Laboratories that inspect wafers and optics run their own measuring stations and pay for every repair and idle hour. They need a motor-driven vertical positioning stage that carries a camera head or sample chuck, steps it in focus and holds it still. Heads change often, so any weight from nothing to the full payload must work after a simple adjustment. The room is clean and at 20 to 25 °C, but dropped screws and lint must stay out of the mechanism. Users want to grease it and change its flexing cable on site, the cable without opening the closed body.

We expect to sell 200 a year. The maker is a precision-motion firm with milling, turning, grinding, sheet-metal and assembly shops. Its suppliers cast, forge, mould, print, plate and anodise, and make circuit boards and cables.

| Need | Target or limit |
|---|---|
| Payload | 0 to 20 kg, its centre up to 100 mm in front of the table |
| Travel, speed | 100 mm, 300 mm/s |
| Repeatability | 0.2 µm |
| Smallest step | 50 nm |
| Height × width × depth, without the station's plugs | 440 × 340 × 75 mm |
| Mass | 12 kg |
| Life of the flexing cable | 5 million full cycles |
| Loss of any supply, full payload | reaches the end stop at no more than 0.8 m/s |
| Station supplies | servo drive with 160 V bus; clean dry air, 7 bar at most, 4 mm tube |
| Station plate | M6 threads on a 25 mm grid |
| Payload plates | M5, at the corners of 25, 50, 75 and 100 mm squares |
| Price | €9,000 |

The designer's answer:

**Weight first, then position**

The hard part is holding 20 kg against gravity while stepping 50 nm. I allow 3.3 kg for everything that moves with the payload, so the axis carries 23.3 kg, or about 229 N. With an empty table it carries 32 N.

A ball screw with a brake would hold that, but its friction disturbs every small step, and the steps are what the customer buys. A linear motor has no transmission. Alone, though, it would hold 229 N at all times. The coil I can fit gives 28 N/A and 70 N continuously at 2.5 A. Holding the load would take 8.2 A, and heat rises with the square, so nearly eleven times the rated loss would go into a closed body.

Something else must carry the weight. A counterweight adds another 23 kg and breaks the 12 kg limit. A spring suits one payload only. The station has air, and a regulator suits every payload, so air carries the weight and the motor only positions.

**Where the air cylinders go**

One cylinder under the stage would add its 210 mm barrel to a 384 mm body, against a height limit of 440. Cylinders behind the base would add at least 18 mm to a depth of 65, against 75. I put one on each flank, 200 mm apart, so their sum pushes on the centre line.

Two 16 mm bores have 402 mm², and 229 N needs 0.57 MPa. With 14 mm bores it would be 0.74 MPa, more than the station has. The graphite pistons run without seals, because seal friction would spoil small steps. They leak, by my estimate, 2 L/min each.

The stroke is 150 mm. The carriage can use 139: 57.5 to each bumper and 12 of crush. Each 3.5 mm rod is 179 mm long between piston and swivel and buckles at π²EI/L² = 438 N. At 7 bar it carries 141 N.

The rods lift a yoke on the table's upper edge. They push at height 27 and the yoke joins at 55 to 65, so they try to prise it off. At 7 bar that is 281 N × 38 mm about the joint's outer edge. Over four M4 screws 5 mm from that edge it makes 534 N each, and an A4-80 M4 yields at 5.3 kN.

**Motor and measurement**

An iron-core motor cogs and pulls on the guides, so I use an ironless coil in a U-shaped magnet track. Two mild-steel plates, each with sixteen magnets at 18 mm pitch, are held apart by a 17.2 mm spine. The magnets stand 4.5 mm proud, which leaves an 8.2 mm gap for a 6.6 mm coil, with 0.8 mm of air on each side. The track is 288 mm long and the 146 mm coil stays inside it from bumper to bumper.

70 N accelerates the full load at 3 m/s². The safety orifices described below drag an estimated 32 N at 300 mm/s, which leaves 38 N, or 1.6 m/s², near top speed. The 280 N peak gives 12 m/s² from rest.

A glass scale with 20 µm period lies on a rib of the base, behind a fence that keeps rail grease off. The readhead rides 2 mm above it.

**Guides and body**

The payload's centre may lie 165 mm from the mounting face, while the air pushes at 27. That makes 196 N × 0.138 m = 27 N m, or 117 N on each of four blocks 116 mm apart. At peak acceleration it is about 270 N, against a rating of 4.61 kN. A runaway ends on the bumpers, which I estimate give 11 mm, with 2 × 280 N × 126 mm / 11 mm = 6.4 kN; that briefly puts about 3 kN on each block. Crossed rollers would also serve, but the price decides for size 15 profile rails, bought as ready preloaded sets.

The base is 7075-T6. A casting needs a pattern and still has to be machined all over its seats, so at 200 a year I mill stress-relieved plate. It is roughed on both sides and left to relax before the mounting face and rail seats are finished. Carriage, tabletop, yoke and the brackets for cable and connectors are milled from the same alloy; end plates, cylinder brackets and tray arms are 6061-T6. Cover, cable tray, limit blade and seal clamps are laser-cut sheet, which needs no tooling. The lead guide, with its two curved grooves, is sintered nylon. Round parts are turned.

The carriage's wings leave the body through a slot on each side. A bellows would need room to fold at both ends. I close each slot with an elastic belt clamped to both ends of the carriage. It runs round a roller in each end plate and back through a groove in the carriage. The payload threads are blind, so no screw can reach the cover.

**The cable beside the stage**

Power and signals cross to the carriage in one flat cable, 40 × 2.5 mm. It rolls between a tray face at height 11.78 and a saddle at 55.5, so a half-circle loop has an inside radius of (43.72 − 2.5) / 2 = 20.6 mm. A cable rated at 18.75 mm would suit that. A free loop is not a true half circle, however, and I estimate 17 mm at its tip. 17 mm is tighter than 18.75 and only an estimate, so I buy the cable to a rating of 15 mm for 5 million cycles. The supplier must confirm the rating for that shape.

The cable ends outside the body: at D-sub sockets on the carriage side, and at two panel connectors in the fixed clamp. It is changed there with its connectors.

**When something fails**

There is no brake. With the motor off the air holds the load, though it may drift. But when a 20 kg head is unscrewed, 229 − 32 = 197 N throws the table up. So the drive must first lower the head onto the bumpers, and the air kit needs a valve that then vents the cylinders and refills them only with the next head screwed on, at its pressure; its interlock is to be worked out: how it learns that a head is screwed on and what it weighs, even with the drive off. If the air supply fails, a check valve holds the pressure for a time; it stands in the station with the regulator and a pressure switch. If the switch reports low pressure, the drive lowers the load onto the bumpers before it cuts the motor; 229 N is within its one-second peak. If a tube comes off and power is gone too, a 0.8 mm orifice in each cylinder's elbow slows the fall. I estimate 0.6 m/s, or ½ × 23.3 × 0.6² = 4.2 J on two urethane bumpers. Limit sensors open 3 mm past the travel and the bumpers meet the carriage at 7.5 mm.

**Assembly and service**

Rails, scale and limit blade go on the base first. The track is screwed together empty and each magnet is pushed in along its seat. Then come the blocks, carriage, coil and sensors, the belts and end plates, the cover, and the table with its yoke. Cylinders and cable follow from outside.

For greasing, four screws free the cover, which slides out lengthwise between the wings. For carrying, an M4 screw through an end plate draws the carriage onto its bumpers.

**Check against the brief**

- Payload 0 to 20 kg, 100 mm out: met, at 0.08 to 0.57 MPa and 270 N a block in use.
- Head change by a simple adjustment: missed, until the vent valve and its interlock are worked out.
- Travel: met, 100 mm with 7.5 mm to the bumpers at each end.
- Speed 300 mm/s: to be tested; the force sum allows it, but the orifice drag in it is an estimate.
- Repeatability 0.2 µm and step 50 nm: to be tested at a steady temperature. Between the room's 20 and 25 °C even the glass scale grows 8 × 10⁻⁶ × 50 mm × 5 K = 2 µm over half the travel, and the aluminium under it more. How the drive measures and corrects that must be worked out first.
- Size: met, 405.5 × 301.5 × 65 mm over elbows, cylinder brackets and panel connectors.
- Mass: estimated at 10 kg; to be weighed.
- Cable life: to be tested, because of the loop's tip.
- Loss of supply: 0.6 m/s estimated; to be tested.
- Supplies: met; 160 V coil, at most 0.57 MPa, 4 mm push-in elbows.
- Station plate: met, four M6 bolts on 150 × 125 mm. The lower two need the carriage raised. The upper two can be reached only with it on its lower stop, where the key passes the yoke by 1 mm.
- Payload plates: met, on all four squares.
- Dirt: dropped screws are kept out; lint is not once the carriage moves fast, because each belt has a 1 mm gap above and below it, far wider than a fibre. An elbow in the upper end plate feeds clean air into the body to flow out there: 8.4 L/min leaves the 4 × 348 × 1 = 1,392 mm² of gaps at 0.1 m/s while the carriage rests. Its tube branches off ahead of the check valve, through a throttle, so it cannot drain the cylinders. The moving carriage pumps air too: at 300 mm/s its section of about 3,000 mm² shifts 0.9 L/s, over six times the 0.14 L/s fed in. What does not pass round it inside the body is blown out ahead and drawn in behind, lint and all. How much clean air it takes to stop that, and whether it carries rail grease out to the wafers, is to be tested; if the station cannot feed that much, the belts' gaps must be made narrower.
- Greasing and cable change: met, by the outside cable and the sliding cover, which needs about 220 mm of free room below the stage with the carriage raised.
- Price: not costed, so €9,000 stays open until the shops' hours and the bought parts are added up. Profile rails, plate instead of castings and laser-cut sheet serve it.

The moving parts can shear a finger. On both flanks the ends of the carriage's wings sweep over the base's open mounting recesses, 1.3 to 8.5 mm clear of their edges. On the cable's side the moving connector bracket passes 1 mm from a fixed cylinder lug, as the cable bracket does when the bumpers give, and all these gaps need a guard. The stage must bring it, as a screwed-on cover over each flank within the 10 mm of depth left. A plain front plate is not enough: both brackets cross over from the table, so a hand could still get in beside the table and at both ends. How to close those ways, with the plugs and the cable still within reach, is to be worked out; until then a safe flank is missed.

**A table that can jump, and gaps still open**

The model that follows has no vent valve or flank covers yet. Both hold up its release.

design.py (build123d, millimetres) builds the pieces and their assembly, and ends with product, the parts list, where each made piece names the folder of its shop programs. Its other words: bodies: what moves as one, the first standing still; joins: how the copies of a body hold; joints: a tree, each at 0 in the pose drawn; flexible: thin and springy; stops: copies that meet at the end of a range; cables: drawn only; order: each copy with the way it comes from, and how far; show: about six seconds of the product at work; stands: false if it is held, hung or bolted down; mounted: what a wall, door or bench holds; slings: cloth or cord fast to two bodies; carries: the load of its use; yearly: how many are made in a year; spec: the ratings, loads, sizes and flows of such a product; drives: what moves each axis; tools: tool points with their payload. Part 1 of 2:

FILE: design.py
"""Vertical linear-motor stage, 165 mm wide, 100 mm travel, with two air counterbalances.

Sizes are given as the stage lies on the bench: X across, Y along the travel from its middle,
Z up from the mounting face. UPRIGHT stands it on end.
"""
import math
from typing import NamedTuple

from build123d import *


# Axis
TRAVEL = 100
LIMIT_AT = TRAVEL / 2 + 3  # the limit sensors open
STOP_AT = TRAVEL / 2 + 7.5  # the carriage meets the bumpers
PAYLOAD_KG = 20
GRID = 25  # hole grid of optical tables and stage brackets
LEAD_IN = 0.3  # chamfer at the mouths of dowel holes and seats

# Base
WIDTH, BASE_L = 165, 348
SIDE = WIDTH / 2
FLANK_Z, SHOULDER_X, SHOULDER_ANGLE = 18, 70, 30
SHOULDER_Z = FLANK_Z + (SIDE - SHOULDER_X) * math.tan(math.radians(SHOULDER_ANGLE))
LIP_IN, LIP_OUT, LIP_Z = 65, 68, 30.5
FLOOR_Z = 9.5
RECESS_X, RECESS_Z, RECESS_R = 69, 14, 5
RECESSES = [(-149, -119), (-107, -81), (-13, 13), (81, 107), (119, 149)]
MOUNT_X, MOUNT_Y = 75, (89, 101, 128, 143)
GRID_Y = -6  # sets the upper bolts between the lowered yoke and the tray arm's screw
GRID_BOLT_Y, GRID_DOWEL_Y = (-2 * GRID, 3 * GRID), 2.5 * GRID  # from GRID_Y; wings and yoke uncover the bolts at the stops
BASE_EARTH_Y = 154

# End plates and cover
END_T, END_R = 18, 5
LENGTH = BASE_L + 2 * END_T
END_SCREW_X, END_SCREW_Z, END_DOWEL_X, END_DOWEL_Z = 73, 14.5, 61, 4.5
COVER_W, COVER_T, COVER_Z = 136, 3.04, 51
COVER_R = 2.5  # inside corners of the side notches
COVER_SCREW_X, COVER_SCREW_Y = 50, 188.5
PORT_Z = 22  # clean air for the body comes in through the upper end plate; the lower one's port is plugged
LOCK_Z = 43.5  # for carrying and service, an M4 x 60 with a washer, in place of an end plate's plug, draws the carriage onto the bumpers

# Guides: miniature profile rails, size 15
RAIL_X, RAIL_Z, RAIL_L, RAIL_W, RAIL_H, RAIL_WAIST = 48, 7, 300, 15, 10, 12.6
RAIL_PITCH, RAIL_HOLES, RAIL_SINK, RAIL_SEAT_OUT = 40, 8, 4.5, 57
BLOCK_Y, BLOCK_W, BLOCK_L, BLOCK_STEEL_L, BLOCK_H, BLOCK_GAP = 58, 32, 42.1, 26.7, 16, 4
BLOCK_ACROSS, BLOCK_ALONG = 25, 20

# Magnet track
TRACK_X, TRACK_W, TRACK_Z = -21, 40, 9  # closed edge, width, seat
POLE_PITCH, POLES = 18, 16
TRACK_L = POLE_PITCH * POLES
PLATE_T, SPINE_W, SPINE_H = 4.4, 9.5, 17.2
TRACK_H = 2 * PLATE_T + SPINE_H
MAGNET_L, MAGNET_W, MAGNET_T = 30, 15, 5
SEAT_W, SEAT_DEPTH, SEAT_R = MAGNET_W + 0.15, 0.5, 2.5  # each magnet slides along its own seat up to the spine
SEAT_X = SPINE_W - SEAT_R
TRACK_PITCH, TRACK_SCREWS = 44, 7
TRACK_DOWEL_Y, TRACK_DOWEL_L = 121, 24

# Coil unit and Hall board
GAP_Z = TRACK_Z + TRACK_H / 2  # middle of the magnet gap
COIL_X, COIL_Y, COIL_L, COIL_BAR_W, COIL_BAR_H = 25.5, 9, 146, 11, 21
COIL_REACH, COIL_T, COILS = 36, 6.6, 6
COIL_PITCH = POLE_PITCH * 4 / 3
COIL_SCREW_Y = [k * COIL_PITCH for k in (-2, -1, 1, 2)]  # between the windings, whose end turns lie in the bar
COIL_SEAT_Z = GAP_Z + COIL_BAR_H / 2
COIL_PLUG_Y, COIL_PLUG_W, COIL_PLUG_L, COIL_PLUG_H, PIN_PITCH = 12, 7, 10, 14, 3  # its socket is sunk in the bar, so the coil slides in without leads
LATCH_W, LATCH_T, LATCH_BARB, LATCH_Z = 4, 1, 0.5, -3
BOARD_T = 1.6
HALL_W, HALL_L, HALL_Y, HALL_Z, HALL_SCREW_Y = 25, 28, -79, 20.5, 10
HALL_SENSOR_X, HALL_SENSOR_PITCH = -16, POLE_PITCH / 3

# Carriage
TABLE_L, TABLE_T, HEIGHT = 165, 10, 65
TABLE_Z = HEIGHT - TABLE_T
WING_X, SKIRT_Z = 69, 26.5
WING_TOP_X = SHOULDER_X + 0.5  # the unscrewed cover slides out between the wings
UNDER_Z, BRIDGE_Z = RAIL_Z + BLOCK_H, COVER_Z - 1
RUN_GAP = 1  # beside the base's lip
LIP_CHANNEL_Z = LIP_Z + 1.5
TUNNEL_X, TUNNEL_Z = TRACK_X - 1.5, TRACK_Z + TRACK_H + 1.5
BLOCK_IN = RAIL_X - BLOCK_W / 2
DATUM_H, DATUM_FROM = 2, 42  # shoulders for the left blocks
BAY_X, BAY_Y, BAY_Z = 44.5, 37, 40.5  # wiring bay
POCKET_R = 3.5
HOLLOW_X, HOLLOW_Y = (-24, 16), (52, 68)  # lightening pockets
GROOVE_IN, GROOVE_OUT, GROOVE_Z = 47, 54, 30.5  # way of the seal bands' return strands
THERMISTOR_Y, HALL_LEAD_Y, HALL_WAY_W = 6, -30, 8
BLANK_Y, BLANK_Z = 72.5, 29.5  # plugged holes for accessories

# Motor and feedback leads, and the guide that takes them under the seal band and over the base's lip
LEAD_D, TAIL_D, CORE_D, PAIR_D = 6, 5, 1.6, 1.4  # jacketed, sleeved, one 0.5 mm2 core, one twisted pair of 28 AWG
BEND_R = 3 * LEAD_D
EXIT_Y, EXIT_Z, WELL_W, NOTCH_Z = 15, 46.5, 18.5, 35
MOTOR_LEAD_Y, FEEDBACK_LEAD_Y = EXIT_Y - (WELL_W - LEAD_D) / 2, EXIT_Y + (WELL_W - LEAD_D) / 2
DIP_X, DIP_Z = 43.5, 24
RISE_ANGLE = math.degrees(math.acos(1 - (EXIT_Z - DIP_Z) / 2 / BEND_R))
RISE_X = DIP_X + 2 * BEND_R * math.sin(math.radians(RISE_ANGLE))
DUCT_PLAY, DUCT_GRIP, DUCT_Z, DUCT_SLOT, DUCT_SCREW_X = 0.25, 0.4, 18.5, 3.5, 76  # its grooves are DUCT_GRIP narrower than the leads

# Junction board
JUNCTION_X, JUNCTION_W, JUNCTION_L, JUNCTION_Z = 1, 30, 88, 42
JUNCTION_SCREW_X, JUNCTION_SCREW_Y = 10.5, 40  # in a ledge at each end of the bay
SOCKET_Z, SOCKET_PITCH = JUNCTION_Z + BOARD_T + 2.1, 1.25  # mouths of its sockets

# Encoder
SCALE_X, SCALE_W, SCALE_L, SCALE_T, SCALE_Z = -26.5, 6, 150, 1.5, 17.5  # on a rib, above the rail and behind a fence that keeps its grease off
RIB_X, FENCE_Z, TRACK_PLAY = RUN_GAP - BLOCK_IN, 20, 0.3
HEAD_X, HEAD_Y, HEAD_W, HEAD_L, HEAD_H, HEAD_SCREW_Y = -29, 10, 13.5, 35, 10, 9
HEAD_Z = SCALE_Z + SCALE_T + 2  # ride height
HEAD_LEAD_Y = HEAD_Y - HEAD_L / 2 - 10
HANGER_W, HANGER_L, HANGER_FLANGE, HANGER_T = 12, 28, 14.5, 4
HANGER_DROP = BAY_Z - HEAD_Z - HEAD_H
HANGER_SCREW_X, HANGER_SCREW_Y = -11, 9

# Limits and bumpers
SENSOR_X, SENSOR_Y, SENSOR_Z, SENSOR_L = 36, (-20, -2), 11, 28
SENSOR_NUT_Z, SENSOR_WELL_D = 35, 13
BLADE_W, BLADE_T, BLADE_X = 17, 3.04, 31.5
BLADE_L, BLADE_Y = SENSOR_Y[1] - SENSOR_Y[0] + 2 * LIMIT_AT, sum(SENSOR_Y) / 2
BLADE_SCREW_X, BLADE_SCREW_Y = 27.5, 40  # beside the sensors' path, so that they see unbroken steel
BUMPER_X, BUMPER_Z, BUMPER_D, BUMPER_H, BUMPER_STUD = 37, 38, 20, 25, 18
BUMPER_CRUSH = 12  # free way past each stop; at full load a burst air tube takes 5.5 of it, a runaway at peak force 11
SPACER_L = BASE_L / 2 - TABLE_L / 2 - STOP_AT - BUMPER_H

# Side seals: each is an elastic belt that runs from the carriage round a roller in each end plate and back
BAND_W, BAND_T, BAND_Z, BAND_X = 18.5, 0.5, 31.5, 67.5  # it is cut 4% short, which keeps it taut with 9 N
GUIDE_D, GUIDE_H, GUIDE_Z, GUIDE_Y = 18, 19.5, 31, 5  # Y from the end plate's inner face
GUIDE_X = BAND_X - BAND_T - GUIDE_D / 2
CROWN, CROWN_L, GUIDE_BORE = 0.15, 6, 11.5  # the tapered ends keep the belt in the middle
GUIDE_ROOM, GUIDE_FLOOR = 20, 30
BEARING_BORE, BEARING_D, BEARING_W, BEARING_RINGS, BEARING_Z = 6, 13, 5, (8.2, 8.6), (0, 10)  # 686
GUIDE_SEAT_D, AXLE_D = BEARING_D - 0.01, BEARING_BORE - 0.01  # the outer rings are pressed, the inner rings slide
AXLE_L, AXLE_BORE, COLLAR_D, COLLAR_H = BEARING_Z[1] + BEARING_W + 0.1, 4.2, 8, 2
SEAL_CLAMP_W, SEAL_CLAMP_T, SEAL_SCREW_PITCH = 13, 3.04, 9
SEAL_CLAMP_X, BAND_MID = BAND_X - BAND_T - SEAL_CLAMP_W / 2, BAND_Z + BAND_W / 2

# Tabletop and yoke
TABLE_SCREW_X, TABLE_SCREW_Y, TABLE_DOWEL = 75, (0, 30, 65), 75
SIDE_HOLE_Y = (38, 54)
YOKE_W, YOKE_H, YOKE_ROOT, YOKE_R = 214, 40, 15, 7
EAR_W, EAR_H, EAR_DEPTH = 15, 13, 44
YOKE_SCREW_X, YOKE_DOWEL_X = (22, 64), 43
YOKE_RELIEF_W, YOKE_RELIEF_DEPTH = 10, 1.5  # the cover screws' heads pass here as the bumpers give

# Counterbalance
CYLINDER_X, CYLINDER_Z = 100, 27
BORE, STROKE, CYLINDER_END, AIR_BAR = 16, 150, 14, 7  # 402 mm2 in all: 23.3 kg float at 0.57 MPa
BARREL_D, NECK_D, NECK_FLATS = 18, 15, 13  # a barrel of 15 has no room for the bore that the payload needs
BARREL_L, NECK_L, REAR_NECK_L = 210, 9, 3
NOSE_D, NOSE_PITCH, ROD_D = 10, 1, 3.5
PISTON_L = BARREL_L - 2 * CYLINDER_END - STROKE
PISTON_GAP = 0.01  # each piston leaks 2 L/min at 0.6 MPa
SWIVEL_D, SWIVEL_L, STUD_D, STUD_L, STUD_KEY = 6, 6, 4, 13.5, 2  # a hex key holds the stud against its locknut
BRACKET_Y, BRACKET_W, BRACKET_L, BRACKET_PITCH = 23.5, 30, 23, 15
LUG_T, LUG_R, RELIEF_R = 8, 12.5, 10
NOSE_Y = BRACKET_Y - LUG_T / 2
SWIVEL_Y = TABLE_L / 2 + YOKE_H - EAR_H + SWIVEL_L
ELBOW_W, ELBOW_H, ELBOW_REACH, ELBOW_HEAD = 10, 9, 9, 2.5
ORIFICE_D = 0.8  # with its tube off, the full load lands at 0.6 m/s with 4 J; the pair drags 32 N at top speed

# Cable tray
CABLE_X, CABLE_W, CABLE_T = 147, 40, 2.5
CABLE_RATED_R = 6 * CABLE_T  # the free loop's tip is tighter than a half circle
TRAY_IN, TRAY_OUT, TRAY_L, TRAY_T, TRAY_R, TRAY_LIP = 113, 177, 262, 2.28, 2.5, 13.5
ARM_Y, ARM_W, ARM_T = 96, 24, 9.5
ARM_L, ARM_FOOT_W, ARM_FOOT_T, ARM_PITCH, ARM_R = 82, 52, 8, 40, 3.5
TRAY_SCREW_X = (140, 157)
TRAY_FACE = ARM_T + TRAY_T
EARTH_X, EARTH_Y = 133, 113
CLIP_SCREW_Y = -5  # spare screw for a hose clip

# Cable clamps
CLAMP_W, CLAMP_SCREW_X = 54, 23.5
CHANNEL_W, CHANNEL_H = CABLE_W + 0.4, 0.9 * CABLE_T  # the jacket is squeezed by 10%
FIXED_Y, FIXED_L, FIXED_H, FIXED_SCREW_Y = 31, 72, 10, (12, 47)
FIXED_GRIP, FIXED_OUT, CHAMBER_H, PARTITION_T, PASSAGE_W = 10, 35, 8.5, 2, 12  # a wall parts the motor's cores from the feedback pairs
JACKET_PAST = 3  # the jacket runs on past the grip, and keeps the cores off its edge
JACKET_Y = FIXED_Y + FIXED_GRIP + JACKET_PAST
MOVING_Y, MOVING_L, SADDLE_Z = -68, 25, 55.5
SHELF_Z, SHELF_T, FOOT_T, FOOT_L, GUSSET_T, CORNER_R = 40.5, 3, 4, 35, 4, 5
MOUTH_W, MOUTH_L, MOUTH_R, MOUTH_ANGLE, MOUTH_FILLET = 43, 15, 19.5, 52, 3.2  # the saddle falls away in the curve of the loop
LOOP_Y = -84  # centre of the loop at mid-travel
REAR_Z, FRONT_Z = TRAY_FACE + CABLE_T / 2, SADDLE_Z + CABLE_T / 2

# Connectors: D-sub, shell size B (IEC 60807-3)
STRAP_Y, STRAP_T, STRAP_OUT, STRAP_IN, STRAP_Z, STRAP_FOOT = 59, 5, 175, 118.5, 24.5, 26
PANEL_T, CUTOUT, POST_POCKET, GROMMET_POCKET = 1.5, (41.5, 11.4), (53.4, 13), (23.2, 24)
STRAP_HEEL, GROMMET_SLOT = 16, 7  # the foot's full-height part; leads and grommets slide in sideways
LEAD_X = (111.5, 100)  # motor and feedback leads pass the bracket here
GROMMET_HOLE, GROMMET_D = 8, 11
HOOD_Z = (33.5, 55.5)  # motor, feedback
HOOD_W, HOOD_L, HOOD_T, HOOD_STRAIGHT, HOOD_NECK = 41, 45, 15, 24, 11
HOOD_EARS, HOOD_EAR_L, JACK_PITCH, JACK_H, SHELL_L = 53, 5, 47, 4.8, 6
HOOD_RECESS, HOOD_SEAM = 2, 0.4

# The machine's connectors, in the fixed clamp's outer side: D-sub, shell size E (IEC 60807-3)
RECEPTACLE_Y, RECEPTACLE_Z, RECEPTACLE_PITCH = (56.5, 23.5), 3, 25  # motor, feedback
FLANGE_W, FLANGE_H, FLANGE_T, INSERT_W, INSERT_H, INSERT_L = 30.8, 12.5, 1, 19.3, 10.7, 4.5
SHELL_E = (17, 8.3)  # inside

UPRIGHT = Pos(0, 0, BARREL_L + ELBOW_H + ELBOW_HEAD - NOSE_Y) * Rot(90, 0, 0)
BOTH = (-1, 1)
UP, DOWN, LEFT, RIGHT, AHEAD, BACK = (0, 0, 1), (0, 0, -1), (-1, 0, 0), (1, 0, 0), (0, 1, 0), (0, -1, 0)
ON, UNDER = (Align.CENTER, Align.CENTER, Align.MIN), (Align.CENTER, Align.CENTER, Align.MAX)
PITCH = {2.5: 0.45, 3: 0.5, 4: 0.7, 5: 0.8, 6: 1}
DOWEL_D, DOWEL_L, DOWEL_IN, DOWEL_TIGHT, DOWEL_SLIP = 4, 10, 6, 3.98, 4.1


class Holes(NamedTuple):
    """Like holes: their mouths, the way into the metal, and the depth from the mouth."""
    at: list
    way: tuple
    d: float
    depth: float
    blind: bool = False
    pitch: float = 0  # tapped
    reamed: bool = False
    bore: tuple = ()  # counterbore: diameter, depth
    sink: float = 0  # countersink or lead-in: diameter at the mouth
    flat: bool = False  # drilled with a flat bottom

    @property
    def pilot(self):
        """Diameter and depth of the drilled hole."""
        if self.pitch:
            return round(self.d - self.pitch, 2), self.depth + 2 * self.pitch * self.blind
        if self.reamed:
            return round(self.d - 0.2, 1), self.depth + self.blind
        return self.d, self.depth

    def mouths(self, below=0):
        return [Plane(p, z_dir=-Vector(self.way)).location * Pos(0, 0, -below) for p in self.at]

    def seats(self, *places):
        """Where the screws bear, for the piece at each of these places."""
        return [p * m for p in places or [Location()] for m in self.mouths(self.bore[1] if self.bore else 0)]

    def threads(self):
        return [{"male": False, "d": self.d, "pitch": self.pitch, "from": list(p), "to": list(Vector(p) + Vector(self.way) * self.depth)} for p in self.at]


def tapped(at, way, d, depth, blind=True):
    return Holes(at, way, d, depth, blind, PITCH[d])


def doweled(at, way, d, depth=DOWEL_IN + 1, blind=True):
    return Holes(at, way, d, depth, blind, reamed=True, sink=DOWEL_D + 2 * LEAD_IN)


def mirrored(*values):
    return sorted({s * v for v in values for s in BOTH})


def row(pitch, count):
    return [(k - (count - 1) / 2) * pitch for k in range(count)]


# Hole tables, each in its piece's own coordinates
RAIL_Y, TRACK_Y, PLATE_Y = row(RAIL_PITCH, RAIL_HOLES), row(TRACK_PITCH, TRACK_SCREWS), row(TRACK_PITCH, TRACK_SCREWS - 1)
BLOCK_XY = [(x, y) for x in mirrored(RAIL_X) for y in mirrored(BLOCK_Y)]
TABLE_XY = [(x, y) for x in mirrored(TABLE_SCREW_X) for y in mirrored(*TABLE_SCREW_Y)]
PAYLOAD_XY = [(a * k * GRID / 2, b * k * GRID / 2) for a in BOTH for b in BOTH for k in (1, 2, 3, 4)]
PAYLOAD_XY += [p for v in mirrored(1.5 * GRID) for p in ((v, 0), (0, v))]
CLAMP_XY = [(x, y) for x in mirrored(CLAMP_SCREW_X) for y in FIXED_SCREW_Y]
JUNCTION_XY = [(x, y) for x in mirrored(JUNCTION_SCREW_X) for y in mirrored(JUNCTION_SCREW_Y)]
SIDE_HOLE_Z = TABLE_Z + TABLE_T / 2
M3_SINK = 6.72  # ISO 10642

RAIL_SCREWS = Holes([(0, y, RAIL_H) for y in RAIL_Y], DOWN, 3.5, RAIL_H, bore=(6, RAIL_SINK))
BLOCK_THREADS = tapped([(x, y, BLOCK_H) for x in row(BLOCK_ACROSS, 2) for y in row(BLOCK_ALONG, 2)], DOWN, 3, 4, False)
COIL_THREADS = tapped([(0, y, COIL_BAR_H / 2) for y in COIL_SCREW_Y], DOWN, 4, 10, False)
LEDGE_THREADS = tapped([(0, HALL_Y - COIL_Y + y, HALL_Z - GAP_Z) for y in mirrored(HALL_SCREW_Y)], DOWN, 2.5, 6, False)
HEAD_THREADS = tapped([(0, y, HEAD_H) for y in mirrored(HEAD_SCREW_Y)], DOWN, 2.5, 7, False)
JACK_SCREWS = Holes([(x, HOOD_EAR_L, 0) for x in row(JACK_PITCH, 2)], BACK, 3.2, HOOD_EAR_L)
POST_THREAD = tapped([(0, 0, JACK_H)], DOWN, 3, 4, False)

BASE_HOLES = {
    "mounting holes": Holes([(x, y, RECESS_Z) for x in mirrored(MOUNT_X) for y in mirrored(*MOUNT_Y)], DOWN, 5.3, RECESS_Z),  # for M5, ISO 273 fine
    "grid bolts": Holes([(x, GRID_Y + y, SHOULDER_Z) for x in mirrored(MOUNT_X) for y in GRID_BOLT_Y], DOWN, 6.6, SHOULDER_Z, bore=(11, SHOULDER_Z - RECESS_Z)),  # M6 on the 25 mm grid
    "grid dowels": doweled([(-MOUNT_X, GRID_Y + y, 0) for y in mirrored(GRID_DOWEL_Y)], UP, DOWEL_D),
    "rail screws": tapped([(x, y, RAIL_Z) for x in mirrored(RAIL_X) for y in RAIL_Y], DOWN, 3, RAIL_Z, False),
    "blade screws": tapped([(BLADE_SCREW_X, BLADE_Y + y, RAIL_Z) for y in mirrored(BLADE_SCREW_Y)], DOWN, 3, RAIL_Z, False),
    "track screws": tapped([(TRACK_X + SPINE_W / 2, y, TRACK_Z) for y in TRACK_Y], DOWN, 3, TRACK_Z, False),
    "tray arm screws": tapped([(SIDE, y + v, ARM_T / 2) for y in mirrored(ARM_Y) for v in row(ARM_PITCH, 2)], LEFT, 4, 9.5),
    "earth screw": tapped([(SIDE, BASE_EARTH_Y, FLANK_Z / 2)], LEFT, 5, 9.5),
}
for s, flank, end in ((-1, "left", "lower"), (1, "right", "upper")):
    BASE_HOLES |= {
        f"{flank} bracket screws": tapped([(s * SIDE, BRACKET_Y + y, FLANK_Z / 2) for y in row(BRACKET_PITCH, 2)], (-s, 0, 0), 3, 8),
        f"{flank} bracket dowel": doweled([(s * SIDE, BRACKET_Y, FLANK_Z / 2)], (-s, 0, 0), DOWEL_TIGHT),
        f"{end} end screws": tapped([(x, s * BASE_L / 2, END_SCREW_Z) for x in mirrored(END_SCREW_X)], (0, -s, 0), 6, 11),
        f"{end} end dowels": doweled([(x, s * BASE_L / 2, END_DOWEL_Z) for x in mirrored(END_DOWEL_X)], (0, -s, 0), DOWEL_TIGHT),
    }
END_HOLES = {
    "end screws": Holes([(x, END_T, END_SCREW_Z) for x in mirrored(END_SCREW_X)], BACK, 6.6, END_T, bore=(11, 7)),
    "guide screws": tapped([(x, GUIDE_Y, GUIDE_FLOOR) for x in mirrored(GUIDE_X)], DOWN, 4, 10.5)._replace(bore=(COLLAR_D + 0.1, GUIDE_FLOOR + COLLAR_H - GUIDE_Z)),
    "lock plug": tapped([(0, END_T, LOCK_Z)], BACK, 6, END_T, False),
    "air port": tapped([(0, END_T, PORT_Z)], BACK, 5, END_T, False),
    "bumper studs": tapped([(x, 0, BUMPER_Z) for x in mirrored(BUMPER_X)], AHEAD, 6, 11),
    "dowels": doweled([(x, 0, END_DOWEL_Z) for x in mirrored(END_DOWEL_X)], AHEAD, DOWEL_SLIP),
    "cover screws": tapped([(x, COVER_SCREW_Y - BASE_L / 2, COVER_Z) for x in mirrored(COVER_SCREW_X)], DOWN, 3, 6),
}
COVER_HOLES = Holes([(x, y, COVER_T) for x in mirrored(COVER_SCREW_X) for y in mirrored(COVER_SCREW_Y)], DOWN, 3.4, COVER_T)
BLOCK_GRIP, COIL_GRIP = 12.5, 4  # metal under the screw heads
CARRIAGE_HOLES = {
    "block screws": Holes([(x + u, y + v, BRIDGE_Z) for x, y in BLOCK_XY for u, v, _ in BLOCK_THREADS.at], DOWN, 3.4, BRIDGE_Z - UNDER_Z, bore=(6.2, BRIDGE_Z - UNDER_Z - BLOCK_GRIP)),
    "coil screws": Holes([(COIL_X, COIL_Y + y, BRIDGE_Z) for y in COIL_SCREW_Y], DOWN, 4.5, BRIDGE_Z - COIL_SEAT_Z, bore=(7.6, BRIDGE_Z - COIL_SEAT_Z - COIL_GRIP)),
    "table screws": tapped([(x, y, TABLE_Z) for x, y in TABLE_XY], DOWN, 5, 13),
    "table dowels": doweled([(v, v, TABLE_Z) for v in mirrored(TABLE_DOWEL)], DOWN, DOWEL_TIGHT),
    "lead guide screw": tapped([(DUCT_SCREW_X, EXIT_Y, NOTCH_Z)], DOWN, 3, NOTCH_Z - SKIRT_Z, False),
    "board screws": tapped([(JUNCTION_X + x, y, JUNCTION_Z) for x, y in JUNCTION_XY], DOWN, 2.5, JUNCTION_Z - TUNNEL_Z, False),
    "readhead screws": tapped([(HEAD_X + HANGER_SCREW_X, HEAD_Y + y, BAY_Z) for y in mirrored(HANGER_SCREW_Y)], DOWN, 3, 7),
    "limit sensors": Holes([(SENSOR_X, y, SENSOR_NUT_Z) for y in SENSOR_Y], DOWN, 5, SENSOR_NUT_Z - UNDER_Z, pitch=0.5),
}
for s, flank, end in ((-1, "left", "lower"), (1, "right", "upper")):
    CARRIAGE_HOLES |= {
        f"{flank} accessory holes": tapped([(s * SIDE, y, BLANK_Z) for y in mirrored(BLANK_Y)], (-s, 0, 0), 3, 6),
        f"{end} seal screws": tapped([(x, s * TABLE_L / 2, BAND_MID + z) for x in mirrored(SEAL_CLAMP_X) for z in row(SEAL_SCREW_PITCH, 2)], (0, -s, 0), 3, 7.5),
        f"{end} lock hole": tapped([(0, s * TABLE_L / 2, LOCK_Z)], (0, -s, 0), 4, 10.5),
    }
TABLE_HOLES = {
    "payload holes": tapped([(x, y, TABLE_T) for x, y in PAYLOAD_XY], DOWN, 5, 7.2)._replace(sink=5.6, flat=True),  # blind: no screw can reach the cover
    "table screws": Holes([(x, y, TABLE_T) for x, y in TABLE_XY], DOWN, 5.5, TABLE_T, bore=(10, 5.2)),
    "dowels": doweled([(x, y, 0) for x in mirrored(TABLE_DOWEL) for y in mirrored(TABLE_DOWEL)], UP, DOWEL_SLIP, TABLE_T, False),
    "right side holes": tapped([(SIDE, y, TABLE_T / 2) for y in mirrored(*SIDE_HOLE_Y)], LEFT, 3, 7),
    "left side holes": tapped([(-SIDE, y, TABLE_T / 2) for y in mirrored(*SIDE_HOLE_Y)], RIGHT, 3, 7),
    "yoke screws": tapped([(x, TABLE_L / 2, TABLE_T / 2) for x in mirrored(*YOKE_SCREW_X)], BACK, 4, 10),
    "yoke dowels": doweled([(x, TABLE_L / 2, TABLE_T / 2) for x in mirrored(YOKE_DOWEL_X)], BACK, DOWEL_TIGHT),
}
YOKE_HOLES = {
    "yoke screws": Holes([(x, YOKE_H, TABLE_T / 2) for x in mirrored(*YOKE_SCREW_X)], BACK, 4.5, YOKE_H, bore=(7.5, 8)),
    "dowels": doweled([(x, 0, TABLE_T / 2) for x in mirrored(YOKE_DOWEL_X)], AHEAD, DOWEL_SLIP),
    "rod swivels": Holes([(x, YOKE_H - EAR_H, CYLINDER_Z - TABLE_Z) for x in mirrored(CYLINDER_X)], AHEAD, STUD_D + 0.3, EAR_H, bore=(SWIVEL_D + 1, SWIVEL_L), sink=SWIVEL_D + 1 + 2 * LEAD_IN),
}
BRACKET_HOLES = {
    "bracket screws": Holes([(BRACKET_W, y, FLANK_Z / 2) for y in row(BRACKET_PITCH, 2)], LEFT, 3.4, BRACKET_W, bore=(6, 6.5)),
    "dowel": doweled([(0, 0, FLANK_Z / 2)], RIGHT, DOWEL_SLIP),
    "cylinder nose": Holes([(CYLINDER_X - SIDE, -LUG_T / 2, CYLINDER_Z)], AHEAD, NOSE_D, LUG_T, pitch=NOSE_PITCH, sink=NOSE_D + 2 * LEAD_IN),
}
PLATE_HOLES = {
    "plate screws": Holes([(SPINE_W / 2, y, PLATE_T) for y in PLATE_Y], DOWN, 3.4, PLATE_T, sink=M3_SINK),
    "track screw heads": Holes([(SPINE_W / 2, y, PLATE_T) for y in TRACK_Y], DOWN, 6, PLATE_T),
    "dowels": doweled([(SPINE_W / 2, y, 0) for y in mirrored(TRACK_DOWEL_Y)], UP, DOWEL_SLIP, PLATE_T, False),
}
SPINE_HOLES = {
    "track screws": Holes([(SPINE_W / 2, y, SPINE_H) for y in TRACK_Y], DOWN, 3.4, SPINE_H),
    "upper plate screws": tapped([(SPINE_W / 2, y, SPINE_H) for y in PLATE_Y], DOWN, 3, 5),
    "lower plate screws": tapped([(SPINE_W / 2, y, 0) for y in PLATE_Y], UP, 3, 5),
    "dowels": doweled([(SPINE_W / 2, y, SPINE_H) for y in mirrored(TRACK_DOWEL_Y)], DOWN, DOWEL_TIGHT, SPINE_H, False),
}
HANGER_HOLES = {
    "bracket screws": Holes([(HANGER_SCREW_X, y, HANGER_T) for y in mirrored(HANGER_SCREW_Y)], DOWN, 3.8, HANGER_T),  # wide, to set the yaw
    "readhead screws": Holes([(0, y, HANGER_T) for y in mirrored(HEAD_SCREW_Y)], DOWN, 2.9, HANGER_T + HANGER_DROP, bore=(5, 2.7)),
}
BLADE_HOLES = Holes([(BLADE_SCREW_X - BLADE_X, y, BLADE_T) for y in mirrored(BLADE_SCREW_Y)], DOWN, 3.4, BLADE_T, sink=M3_SINK)
AXLE_HOLE = Holes([(0, 0, AXLE_L)], DOWN, AXLE_BORE, AXLE_L + COLLAR_H)
DUCT_HOLE = Holes([(DUCT_SCREW_X, 0, TABLE_Z - DUCT_PLAY)], DOWN, 3.4, TABLE_Z - NOTCH_Z, bore=(6.2, 3))
SPACER_HOLE = Holes([(0, 0, SPACER_L)], DOWN, 6.4, SPACER_L)
SEAL_CLAMP_HOLES = Holes([(0, y, SEAL_CLAMP_T) for y in row(SEAL_SCREW_PITCH, 2)], DOWN, 3.4, SEAL_CLAMP_T)
ARM_HOLES = {
    "arm screws": Holes([(ARM_FOOT_T, y, ARM_T / 2) for y in row(ARM_PITCH, 2)], LEFT, 4.5, ARM_FOOT_T),
    "tray screws": tapped([(x - SIDE, 0, ARM_T) for x in TRAY_SCREW_X], DOWN, 3, ARM_T, False),
}
TRAY_HOLES = {
    "tray screws": Holes([(x - CABLE_X, y, TRAY_T) for x in TRAY_SCREW_X for y in mirrored(ARM_Y)], DOWN, 3.8, TRAY_T, sink=M3_SINK),
    "clamp nuts": Holes([(x, FIXED_Y + y, 0) for x, y in CLAMP_XY] + [(-CLAMP_SCREW_X, CLIP_SCREW_Y, 0)], UP, 4.2, TRAY_T),
    "earth nut": Holes([(EARTH_X - CABLE_X, EARTH_Y, 0)], UP, 6.4, TRAY_T),
}
FIXED_HOLES = Holes([(x, y, FIXED_H) for x, y in CLAMP_XY], DOWN, 2.9, FIXED_H, bore=(5, 2.5))
PANEL_THREADS = tapped([(FIXED_OUT, y + v, RECEPTACLE_Z) for y in RECEPTACLE_Y for v in row(RECEPTACLE_PITCH, 2)], LEFT, 3, 6)
CAP_H = HEIGHT - SADDLE_Z
CAP_HOLES = Holes([(x, 0, CAP_H) for x in mirrored(CLAMP_SCREW_X)], DOWN, 2.9, CAP_H, bore=(5, 2.5))
MOVING_HOLES = {
    "foot screws": Holes([(FOOT_T, -y - MOVING_Y, SIDE_HOLE_Z) for y in SIDE_HOLE_Y], LEFT, 3.4, FOOT_T),
    "cap screws": tapped([(CABLE_X - SIDE + x, MOVING_L / 2, SADDLE_Z) for x in mirrored(CLAMP_SCREW_X)], DOWN, 2.5, 6),
}
STRAP_HOLES = {
    "foot screws": Holes([(FOOT_T, y - STRAP_Y, SIDE_HOLE_Z) for y in SIDE_HOLE_Y], LEFT, 3.4, FOOT_T),
    "jack posts": Holes([(CABLE_X - SIDE + x, PANEL_T, z) for x in row(JACK_PITCH, 2) for z in HOOD_Z], BACK, 3.1, PANEL_T),
    "grommets": Holes([(x - SIDE, PANEL_T, EXIT_Z) for x in LEAD_X], BACK, GROMMET_HOLE, PANEL_T),
}


# Features, for use inside a BuildPart
def drill(*tables):
    for h in tables:
        with Locations(*h.mouths()):
            if h.d:
                Cylinder(h.d / 2, h.depth, align=UNDER, mode=Mode.SUBTRACT)
            if h.bore:
                Cylinder(h.bore[0] / 2, h.bore[1], align=UNDER, mode=Mode.SUBTRACT)
            if h.sink:
                mouth = h.bore[0] if h.bore else h.d
                Cone(mouth / 2, h.sink / 2, (h.sink - mouth) / 2, align=UNDER, mode=Mode.SUBTRACT)
        if h.blind:
            d, depth = h.pilot
            with Locations(*h.mouths(depth)):
                Cylinder(d / 2, depth, align=ON, mode=Mode.SUBTRACT)


def slab(xs, ys, zs, r=0, mode=Mode.ADD):
    """A block between two values on each axis, its upright corners rounded by r."""
    with BuildSketch(Plane.XY.offset(min(zs)), mode=Mode.PRIVATE) as plan:
        with Locations((sum(xs) / 2, sum(ys) / 2)):
            Rectangle(abs(xs[1] - xs[0]), abs(ys[1] - ys[0]))
        if r:
            fillet(plan.vertices(), r)
    extrude(plan.sketch, abs(zs[1] - zs[0]), mode=mode)


def pocket(xs, ys, zs, r=0):
    slab(xs, ys, zs, r, Mode.SUBTRACT)


def span(size, middle=0):
    return middle - size / 2, middle + size / 2


def symmetric(half):
    """An outline from its right half."""
    return half + [(-x, y) for x, y in reversed(half)]


def corners(sketch, *points):
    return [v for v in sketch.vertices() if any(math.dist((v.X, v.Y), p) < 0.01 for p in points)]


# Made pieces
def make_base():
    along = span(BASE_L)
    with BuildPart() as base:
        with BuildSketch(Plane.XZ):
            Polygon(*symmetric([(SIDE, 0), (SIDE, FLANK_Z), (SHOULDER_X, SHOULDER_Z), (LIP_OUT, SHOULDER_Z), (LIP_OUT, LIP_Z), (LIP_IN, LIP_Z), (LIP_IN, FLOOR_Z)]), align=None)
        extrude(amount=BASE_L / 2, both=True)
        pocket((-RAIL_SEAT_OUT, RAIL_W / 2 - RAIL_X), along, (RAIL_Z, FLOOR_Z))  # the master rail lies against its inner shoulder
        pocket((BLADE_X - BLADE_W / 2 - 0.3, RAIL_SEAT_OUT), along, (RAIL_Z, FLOOR_Z))  # second rail and limit blade
        pocket(span(TRACK_W + 2 * TRACK_PLAY, TRACK_X + TRACK_W / 2), along, (TRACK_Z, FLOOR_Z))
        slab((RIB_X, TRACK_X - TRACK_PLAY), along, (FLOOR_Z, SCALE_Z))
        slab((RIB_X, SCALE_X - SCALE_W / 2), along, (SCALE_Z, FENCE_Z))  # the scale lies against this fence
        for s in BOTH:
            for ys in RECESSES:
                pocket((s * RECESS_X, s * (SIDE + 2 * RECESS_R)), ys, (RECESS_Z, LIP_Z), RECESS_R)
        drill(*BASE_HOLES.values())
    return base.part


def make_end_plate():
    with BuildPart() as plate:
        with BuildSketch(Plane.XZ) as outline:
            Polygon(*symmetric([(SIDE, 0), (SIDE, FLANK_Z), (SHOULDER_X, SHOULDER_Z), (SHOULDER_X, COVER_Z)]), align=None)
            fillet(corners(outline, *symmetric([(SHOULDER_X, SHOULDER_Z)])), END_R)
        extrude(amount=-END_T)
        with BuildSketch(Plane.XY.offset(GUIDE_FLOOR)):
            with GridLocations(2 * GUIDE_X, 1, 2, 1):  # rooms of the seal guides
                SlotCenterToCenter(2 * GUIDE_Y, GUIDE_ROOM, rotation=90)
        extrude(amount=COVER_Z - GUIDE_FLOOR, mode=Mode.SUBTRACT)
        drill(*END_HOLES.values())
    return plate.part


def make_cover():
    with BuildPart() as cover:
        with BuildSketch():
            Rectangle(2 * SHOULDER_X, LENGTH)
            with GridLocations(COVER_W + END_T, 1, 2, 1):  # the wings pass here
                RectangleRounded(END_T, BASE_L, COVER_R, mode=Mode.SUBTRACT)
        extrude(amount=COVER_T)
        drill(COVER_HOLES)
    return cover.part


def make_carriage():
    along, past, well = span(TABLE_L), TABLE_L / 2 + 2 * POCKET_R, span(WELL_W, EXIT_Y)
    with BuildPart() as carriage:
        with BuildSketch(Plane.XZ):
            Polygon(*symmetric([(LIP_IN - RUN_GAP, UNDER_Z), (LIP_IN - RUN_GAP, LIP_CHANNEL_Z), (WING_X, LIP_CHANNEL_Z), (WING_X, SKIRT_Z),
                                (SIDE, SKIRT_Z), (SIDE, TABLE_Z), (WING_TOP_X, TABLE_Z), (WING_TOP_X, BRIDGE_Z)]), align=None)
        extrude(amount=TABLE_L / 2, both=True)
        pocket((TUNNEL_X, BLOCK_IN), along, (UNDER_Z, COIL_SEAT_Z))  # coil seat
        pocket((TUNNEL_X, COIL_X - COIL_BAR_W / 2), along, (UNDER_Z, TUNNEL_Z))  # tunnel over the magnet track
        for s in BOTH:
            slab((-BLOCK_IN, TUNNEL_X), (s * DATUM_FROM, s * TABLE_L / 2), (UNDER_Z - DATUM_H, UNDER_Z))
            pocket((s * GROOVE_IN, s * GROOVE_OUT), along, (GROOVE_Z, BRIDGE_Z))
            pocket(HOLLOW_X, [s * y for y in HOLLOW_Y], (BAY_Z, BRIDGE_Z), POCKET_R)
        pocket(mirrored(BAY_X), mirrored(BAY_Y), (BAY_Z, BRIDGE_Z), POCKET_R)
        pocket(span(JUNCTION_W + 3, JUNCTION_X), span(JUNCTION_L + 3), (JUNCTION_Z, BRIDGE_Z), POCKET_R)
        pocket(span(HALL_WAY_W, COIL_X), (-past, 0), (BAY_Z, BRIDGE_Z))  # way of the Hall lead
        pocket(span(HALL_WAY_W, COIL_X), (-past, HALL_Y + 6), (UNDER_Z, BAY_Z), POCKET_R)
        pocket((HEAD_X - HEAD_W / 2 - 1, TUNNEL_X + 2), (HEAD_LEAD_Y - 4, HEAD_Y + HEAD_L / 2 + 3), (UNDER_Z, BAY_Z), POCKET_R)  # readhead window
        pocket((COIL_X - COIL_BAR_W / 2 - 1, WING_X), well, (UNDER_Z, BRIDGE_Z), POCKET_R)  # well for the coil's plug and the lead guide
        pocket((LIP_IN, SIDE), well, (NOTCH_Z, TABLE_Z))  # open to the front, so that the leads go in with their plugs on
        with Locations(*[(SENSOR_X, y, SENSOR_NUT_Z) for y in SENSOR_Y]):
            Cylinder(SENSOR_WELL_D / 2, BAY_Z - SENSOR_NUT_Z, align=ON, mode=Mode.SUBTRACT)
        drill(*CARRIAGE_HOLES.values())
    return carriage.part


def make_lead_guide():
    """Each lead is pressed into the groove on its side, and the walls of the well shut it in."""
    width, top, floor, lip = WELL_W - 2 * DUCT_PLAY, TABLE_Z - DUCT_PLAY, DIP_Z - (LEAD_D - DUCT_GRIP) / 2, LIP_IN - RUN_GAP
    with BuildPart() as guide:
        with BuildSketch(Plane.XZ):
            Polygon((DIP_X, DUCT_Z), (GROOVE_OUT, DUCT_Z), (lip, SKIRT_Z), (lip, LIP_CHANNEL_Z), (WING_X - POCKET_R, NOTCH_Z), (SIDE, NOTCH_Z),
                    (SIDE, top), (WING_TOP_X, top), (WING_TOP_X, BRIDGE_Z), (DIP_X, BRIDGE_Z), align=None)
        extrude(amount=width / 2, both=True)
        slab((BLOCK_IN + DUCT_PLAY, GROOVE_OUT), span(width), (DUCT_Z, floor), POCKET_R)  # floor between the cores and the rail
        pocket((GROOVE_IN, GROOVE_IN + DUCT_SLOT), span(width), (GROOVE_Z, BRIDGE_Z))  # the seal band runs through here
        with BuildSketch(*[Plane.XZ.offset(y) for y in span(WELL_W)]):
            with BuildLine():
                rise = JernArc((DIP_X, DIP_Z), (1, 0), BEND_R, RISE_ANGLE)
                crest = JernArc(rise @ 1, rise % 1, BEND_R, -RISE_ANGLE)
                Line(crest @ 1, (SIDE, EXIT_Z))
            trace(line_width=LEAD_D - DUCT_GRIP)
        extrude(amount=LEAD_D, both=True, mode=Mode.SUBTRACT)
        drill(DUCT_HOLE)
    return guide.part


def make_tabletop():
    with BuildPart() as table:
        Box(WIDTH, TABLE_L, TABLE_T, align=ON)
        drill(*TABLE_HOLES.values())
    return table.part


def make_yoke():
    with BuildPart() as yoke:
        with BuildSketch() as outline:
            Polygon(*symmetric([(SIDE, 0), (SIDE, YOKE_ROOT), (YOKE_W / 2, YOKE_H - EAR_H), (YOKE_W / 2, YOKE_H)]), align=None)
            fillet(corners(outline, *symmetric([(SIDE, YOKE_ROOT)])), YOKE_R)
        extrude(amount=TABLE_T)
        for s in BOTH:
            slab((s * (YOKE_W / 2 - EAR_W), s * YOKE_W / 2), (YOKE_H - EAR_H, YOKE_H), (TABLE_T - EAR_DEPTH, 0))
            pocket(span(YOKE_RELIEF_W, s * COVER_SCREW_X), span(2 * BUMPER_CRUSH, YOKE_H), (0, YOKE_RELIEF_DEPTH), POCKET_R)
        drill(*YOKE_HOLES.values())
    return yoke.part


def make_cylinder_bracket():
    x = CYLINDER_X - SIDE
    with BuildPart() as bracket:
        with BuildSketch(Plane.XZ):
            Rectangle(BRACKET_W, FLANK_Z, align=Align.MIN)
            with Locations((x, CYLINDER_Z)):
                Circle(RELIEF_R, mode=Mode.SUBTRACT)
        extrude(amount=BRACKET_L / 2, both=True)
        with BuildSketch(Plane.XZ) as lug:
            Polygon((0, 0), (BRACKET_W, 0), (BRACKET_W, CYLINDER_Z), (x - LUG_R, CYLINDER_Z), (x - LUG_R, FLANK_Z), (0, FLANK_Z), align=None)
            fillet(corners(lug, (x - LUG_R, FLANK_Z)), POCKET_R)
            with Locations((x, CYLINDER_Z)):
                Circle(LUG_R)
        extrude(amount=LUG_T / 2, both=True)
        drill(*BRACKET_HOLES.values())
    return bracket.part


def make_magnet_plate():
    with BuildPart() as plate:
        slab((0, TRACK_W), span(TRACK_L), (0, PLATE_T))
        with BuildSketch():
            with Locations((SEAT_X + TRACK_W / 2, 0)), GridLocations(1, POLE_PITCH, 1, POLES):
                RectangleRounded(TRACK_W, SEAT_W, SEAT_R)
        extrude(amount=SEAT_DEPTH, mode=Mode.SUBTRACT)
        drill(*PLATE_HOLES.values())
    return plate.part


def make_track_spine():
    with BuildPart() as spine:
        slab((0, SPINE_W), span(TRACK_L), (0, SPINE_H))
        drill(*SPINE_HOLES.values())
    return spine.part


def make_readhead_bracket():
    with BuildPart() as bracket:
        slab((-HANGER_FLANGE, HANGER_W / 2), span(HANGER_L), (0, HANGER_T))
        Box(HANGER_W, HANGER_L, HANGER_DROP, align=UNDER)
        drill(*HANGER_HOLES.values())
    return bracket.part


def make_limit_blade():
    with BuildPart() as blade:
        Box(BLADE_W, BLADE_L, BLADE_T, align=ON)
        drill(BLADE_HOLES)
    return blade.part


def make_seal_guide():
    """A crowned roller on two ball bearings."""
    r = GUIDE_D / 2
    with BuildPart() as guide:
        with BuildSketch(Plane.XZ):
            Polygon((GUIDE_BORE / 2, 0), (r - CROWN, 0), (r, CROWN_L), (r, GUIDE_H - CROWN_L), (r - CROWN, GUIDE_H), (GUIDE_BORE / 2, GUIDE_H), align=None)
        revolve()
        for z, way, depth in ((0, UP, BEARING_W), (GUIDE_H, DOWN, GUIDE_H - BEARING_Z[1])):
            drill(Holes([(0, 0, z)], way, GUIDE_SEAT_D, depth, sink=GUIDE_SEAT_D + 2 * LEAD_IN))
    return guide.part


def make_guide_axle():
    with BuildPart() as axle:
        Cylinder(AXLE_D / 2, AXLE_L, align=ON)
        chamfer(axle.edges().sort_by(Axis.Z)[-1], LEAD_IN)
        Cylinder(COLLAR_D / 2, COLLAR_H, align=UNDER)
        chamfer(axle.edges().sort_by(Axis.Z)[0], LEAD_IN)
        drill(AXLE_HOLE)
    return axle.part


def make_seal_clamp():
    with BuildPart() as clamp:
        with BuildSketch():
            RectangleRounded(SEAL_CLAMP_W, BAND_W, 1)
        extrude(amount=SEAL_CLAMP_T)
        drill(SEAL_CLAMP_HOLES)
    return clamp.part


def make_bumper_spacer():
    with BuildPart() as spacer:
        Cylinder(BUMPER_D / 2, SPACER_L, align=ON)
        drill(SPACER_HOLE)
        chamfer(spacer.edges().filter_by(GeomType.CIRCLE), 2 * LEAD_IN)
    return spacer.part


def make_tray_arm():
    with BuildPart() as arm:
        with BuildSketch() as outline:
            Rectangle(ARM_FOOT_T, ARM_FOOT_W, align=(Align.MIN, Align.CENTER))
            Rectangle(ARM_L, ARM_W, align=(Align.MIN, Align.CENTER))
            fillet(corners(outline, *[(ARM_FOOT_T, y) for y in span(ARM_W)]), ARM_R)
        extrude(amount=ARM_T)
        drill(*ARM_HOLES.values())
    return arm.part


def make_cable_tray():
    left, right = TRAY_IN - CABLE_X, TRAY_OUT - CABLE_X
    with BuildPart() as tray:
        with BuildSketch(Plane.XZ) as profile:
            Polygon((left, 0), (right, 0), (right, TRAY_T), (left + TRAY_T, TRAY_T), (left + TRAY_T, TRAY_LIP), (left, TRAY_LIP), align=None)
            fillet(corners(profile, (left + TRAY_T, TRAY_T)), TRAY_R)
            fillet(corners(profile, (left, 0)), TRAY_R + TRAY_T)
        extrude(amount=TRAY_L / 2, both=True)
        drill(*TRAY_HOLES.values())
    return tray.part


def make_fixed_clamp():
    with BuildPart() as clamp:
        slab((-CLAMP_W / 2, FIXED_OUT), (0, FIXED_L), (0, FIXED_H))
        pocket(span(CHANNEL_W), (0, FIXED_GRIP + POCKET_R), (0, CHANNEL_H))
        for s, y in zip(BOTH, RECEPTACLE_Y):  # each pod's cores have their own chamber and passage
            pod = (s * PARTITION_T / 2, s * CHANNEL_W / 2)
            pocket(pod, (FIXED_GRIP, y + PASSAGE_W / 2), (0, CHAMBER_H), POCKET_R)
            pocket((min(pod), FIXED_OUT), span(PASSAGE_W, y), (0, CHAMBER_H), POCKET_R)
            pocket(span(2 * (INSERT_L + POCKET_R), FIXED_OUT), span(INSERT_W + 0.4, y), (0, CHAMBER_H), POCKET_R)
        drill(FIXED_HOLES, PANEL_THREADS)
    return clamp.part


def make_cable_bracket():
    near, far = span(CLAMP_W, CABLE_X - SIDE)
    shelf = SHELF_Z + SHELF_T
    with BuildPart() as bracket:
        with BuildSketch(Plane.XZ) as profile:
            Polygon((0, SHELF_Z), (far, SHELF_Z), (far, SADDLE_Z), (near, SADDLE_Z), (near, shelf), (FOOT_T, shelf), (FOOT_T, HEIGHT), (0, HEIGHT), align=None)
            fillet(corners(profile, (near, shelf), (FOOT_T, shelf)), CORNER_R)
        extrude(amount=-MOVING_L)
        with BuildSketch(Plane.XZ) as gusset:
            toe = near - 2 * CORNER_R
            Polygon((0, SHELF_Z), (near, SHELF_Z), (near, shelf), (toe, shelf), (FOOT_T, HEIGHT), (0, HEIGHT), align=None)
            fillet(corners(gusset, (toe, shelf)), CORNER_R)
        extrude(amount=-GUSSET_T)
        slab((0, FOOT_T), (0, FOOT_L), (SHELF_Z, HEIGHT))
        with BuildSketch(Plane.XZ.offset(-MOUTH_L)):
            with Locations((CABLE_X - SIDE, SADDLE_Z)):
                RectangleRounded(MOUTH_W, MOUTH_L, MOUTH_FILLET, align=(Align.CENTER, Align.MIN))
        revolve(axis=Axis((0, MOUTH_L, SADDLE_Z - MOUTH_R), RIGHT), revolution_arc=MOUTH_ANGLE, mode=Mode.SUBTRACT)
        drill(*MOVING_HOLES.values())
    return bracket.part


def make_cable_cap():
    with BuildPart() as cap:
        Box(CLAMP_W, MOVING_L, CAP_H, align=ON)
        pocket(span(CHANNEL_W), span(MOVING_L), (0, CHANNEL_H))
        drill(CAP_HOLES)
    return cap.part


def make_connector_bracket():
    near, far = STRAP_IN - SIDE, STRAP_OUT - SIDE
    middles = [(CABLE_X - SIDE, z) for z in HOOD_Z]
    with BuildPart() as bracket:
        with BuildSketch(Plane.XZ) as outline:
            Polygon((0, SHELF_Z), (near, SHELF_Z), (near, STRAP_Z), (far, STRAP_Z), (far, HEIGHT), (0, HEIGHT), align=None)
            fillet(corners(outline, (near, SHELF_Z)), CORNER_R)
            with Locations(*middles):
                RectangleRounded(*CUTOUT, POCKET_R, mode=Mode.SUBTRACT)
        extrude(amount=-STRAP_T)
        with BuildSketch(Plane.XZ.offset(-PANEL_T)):
            with Locations(*middles):
                RectangleRounded(*POST_POCKET, POCKET_R)
            with Locations((sum(LEAD_X) / 2 - SIDE, SHELF_Z)):
                RectangleRounded(*GROMMET_POCKET, POCKET_R)
        extrude(amount=-STRAP_T, mode=Mode.SUBTRACT)
        slab((0, FOOT_T), (-STRAP_FOOT, 0), (TABLE_Z, HEIGHT))
        slab((0, FOOT_T), (-STRAP_HEEL, 0), (SHELF_Z, TABLE_Z))
        for x in LEAD_X:
            pocket(span(GROMMET_SLOT, x - SIDE), (0, PANEL_T), (SHELF_Z - CORNER_R, EXIT_Z))
        drill(*STRAP_HOLES.values())
    return bracket.part


JUNCTION_HOLES = Holes([(x, y, BOARD_T) for x, y in JUNCTION_XY], DOWN, 2.7, BOARD_T)
HALL_HOLES = Holes([(0, y, BOARD_T) for y in mirrored(HALL_SCREW_Y)], DOWN, 2.7, BOARD_T)

def make_junction_board():
    with BuildPart() as board:
        Box(JUNCTION_W, JUNCTION_L, BOARD_T, align=ON)
        drill(JUNCTION_HOLES)
    return board.part


def make_hall_board():
    with BuildPart() as board:
        slab((COIL_BAR_W / 2 - HALL_W, COIL_BAR_W / 2), span(HALL_L), (0, BOARD_T))
        drill(HALL_HOLES)
    return board.part


# Bought units
def rail_section(play=0):
    w, n, h = RAIL_W / 2 + play, RAIL_WAIST / 2 + play, RAIL_H
    with BuildSketch(Plane.XZ, mode=Mode.PRIVATE) as profile:
        Polygon(*symmetric([(w, 0), (w, 0.45 * h), (n, 0.58 * h), (n, 0.68 * h), (w, 0.8 * h), (w, 0.95 * h + play), (w - 0.05 * h, h + play)]), align=None)
    return profile.sketch


def make_rail():
    with BuildPart() as rail:
        extrude(rail_section(), RAIL_L / 2, both=True)
        drill(RAIL_SCREWS)
    return rail.part


def make_bearing_block():
    with BuildPart() as block:
        slab(span(BLOCK_W), span(BLOCK_STEEL_L), (BLOCK_GAP, BLOCK_H))
        chamfer(block.edges().filter_by(Axis.Y).group_by(Axis.Z)[-1], 0.3)
        slab(span(BLOCK_W - 1), span(BLOCK_L), (BLOCK_GAP, BLOCK_H - 0.6))  # ball returns and wipers
        extrude(rail_section(0.15), BLOCK_L, both=True, mode=Mode.SUBTRACT)
        drill(BLOCK_THREADS)
    return block.part


def make_magnet():
    with BuildPart() as magnet:
        Box(MAGNET_L, MAGNET_W, MAGNET_T, align=UNDER)
    return magnet.part


def make_coil_unit():
    with BuildPart() as coil:
        Box(COIL_BAR_W, COIL_L, COIL_BAR_H)
        slab((-COIL_REACH, 0), span(COIL_L), span(COIL_T - 0.6))  # potting
        with BuildSketch():
            with Locations(*[(-COIL_REACH / 2, y) for y in row(COIL_PITCH, COILS)]):  # windings U V W U V W
                RectangleRounded(COIL_REACH - 1, COIL_PITCH - 0.5, 8)
                SlotOverall(COIL_REACH - 16, 4.5, mode=Mode.SUBTRACT)
        extrude(amount=COIL_T / 2, both=True)
        slab(span(COIL_BAR_W), (HALL_Y - COIL_Y - HALL_L / 2, 0), (-COIL_BAR_H / 2, HALL_Z - GAP_Z))  # ledge for the Hall board
        top, y = COIL_BAR_H / 2, COIL_PLUG_Y - COIL_Y
        pocket(span(COIL_PLUG_W + 0.2), span(COIL_PLUG_L + 0.2, y), span(COIL_PLUG_H, top))  # socket
        pocket(span(1.4), (y, y + COIL_PLUG_L / 2 + 1), span(COIL_PLUG_H, top))  # its keyway
        pocket((0, COIL_BAR_W), span(LATCH_W + 0.4, y), (top + LATCH_Z - 2.5, top + LATCH_Z + 0.1))  # the latch catches here
        drill(COIL_THREADS, LEDGE_THREADS)
    return coil.part


def make_coil_plug():
    top, bar = COIL_PLUG_H / 2, COIL_BAR_W / 2
    arm = bar + 0.2
    with BuildPart() as plug:
        Box(COIL_PLUG_W, COIL_PLUG_L, COIL_PLUG_H)
        chamfer(plug.edges().group_by(Axis.Z)[0], LEAD_IN)
        slab(span(1.2), (0, COIL_PLUG_L / 2 + 0.8), (1 - top, top))  # key
        with BuildSketch(Plane.XZ):  # latch
            Polygon((0, top), (0, top - LATCH_T), (arm, top - LATCH_T), (arm, LATCH_Z), (bar - LATCH_BARB, LATCH_Z),
                    (arm, LATCH_Z - 2), (arm + LATCH_T, LATCH_Z - 2), (arm + LATCH_T, top), align=None)
        extrude(amount=LATCH_W / 2, both=True)
    return plug.part


def make_scale():
    with BuildPart() as glass:
        Box(SCALE_W, SCALE_L, SCALE_T, align=ON)
    return glass.part


def make_readhead():
    with BuildPart() as head:
        slab(span(HEAD_W), span(HEAD_L), (0, HEAD_H), 1.5)
        pocket(span(SCALE_W, SCALE_X - HEAD_X), span(10), (0, 0.3), 1)  # optical window
        drill(HEAD_THREADS)
    return head.part


def make_limit_sensor():
    with BuildPart() as sensor:
        Cylinder(2.5, SENSOR_L, align=ON)
        chamfer(sensor.edges().filter_by(GeomType.CIRCLE), 0.3)
    return sensor.part


def make_bumper():
    with BuildPart() as bumper:
        Cylinder(BUMPER_D / 2, BUMPER_H, align=ON)
        fillet(bumper.edges().sort_by(Axis.Z)[-1], 2)
        Cylinder(3, BUMPER_STUD, align=UNDER)
    return bumper.part


def make_seal_band():
    """The right band: from one end of the carriage round both guides to its other end."""
    centres, tail = BASE_L + 2 * GUIDE_Y, (SEAL_CLAMP_X - SEAL_CLAMP_W / 2, BAND_X)
    with BuildPart() as band:
        with BuildSketch():
            with Locations((GUIDE_X, 0)):
                SlotCenterToCenter(centres, GUIDE_D + 2 * BAND_T, rotation=90)
                SlotCenterToCenter(centres, GUIDE_D, rotation=90, mode=Mode.SUBTRACT)
        extrude(amount=BAND_W)
        slab(tail, span(TABLE_L + 2 * BAND_T), (0, BAND_W))
        pocket(tail, span(TABLE_L), (0, BAND_W))  # leaves both ends turned in under their clamps
        with BuildSketch(Plane.XZ):
            with Locations((SEAL_CLAMP_X, BAND_W / 2)), GridLocations(1, SEAL_SCREW_PITCH, 1, 2):
                Circle(SEAL_CLAMP_HOLES.d / 2)
        extrude(amount=TABLE_L / 2 + BAND_T, both=True, mode=Mode.SUBTRACT)
    return band.part


def make_bearing_ring(bore, outside):
    with BuildPart() as ring:
        Cylinder(outside / 2, BEARING_W, align=ON)
        Hole(bore / 2)
        chamfer([e for e in ring.edges().filter_by(GeomType.CIRCLE) if round(2 * e.radius, 1) in (BEARING_BORE, BEARING_D)], LEAD_IN)
    return ring.part


def make_cylinder_barrel():
    with BuildPart() as barrel:
        with Locations((0, 0, -NECK_L)):
            Cylinder(BARREL_D / 2, BARREL_L - NECK_L - REAR_NECK_L, align=UNDER)
        chamfer(barrel.edges().filter_by(GeomType.CIRCLE), 1)
        Cylinder(NECK_D / 2, BARREL_L, align=UNDER)
        for s in BOTH:
            for neck in ((-NECK_L, 0), (-BARREL_L, REAR_NECK_L - BARREL_L)):
                pocket((s * NECK_FLATS / 2, s * BARREL_D), span(BARREL_D), neck)  # spanner flats
        Cylinder(NOSE_D / 2, LUG_T, align=ON)
        with Locations((0, 0, -CYLINDER_END)):
            Cylinder(BORE / 2, STROKE + PISTON_L, align=UNDER, mode=Mode.SUBTRACT)
            Cylinder(ROD_D / 2 + 1, CYLINDER_END + LUG_T, align=ON, mode=Mode.SUBTRACT)  # the rod runs free, and the upper room vents past it
        with Locations((0, 0, -BARREL_L)):
            Cylinder(2.5, CYLINDER_END, align=ON, mode=Mode.SUBTRACT)  # M5 port
    return barrel.part


def make_cylinder_rod():
    piston = NOSE_Y - BARREL_L / 2 - SWIVEL_Y  # at mid-stroke
    with BuildPart() as rod:
        Cylinder(SWIVEL_D / 2, SWIVEL_L, align=UNDER)  # ball swivel
        chamfer(rod.edges().sort_by(Axis.Z)[0], 0.8)
        Cylinder(STUD_D / 2, STUD_L, align=ON)
        with BuildSketch(Plane.XY.offset(STUD_L)):
            RegularPolygon(STUD_KEY / 2, 6, major_radius=False)
        extrude(amount=-2.5, mode=Mode.SUBTRACT)
        Cylinder(ROD_D / 2, -piston, align=UNDER)
        with Locations((0, 0, piston)):
            Cylinder(BORE / 2 - PISTON_GAP, PISTON_L)  # graphite piston, matched to the honed bore, without a seal
    return rod.part
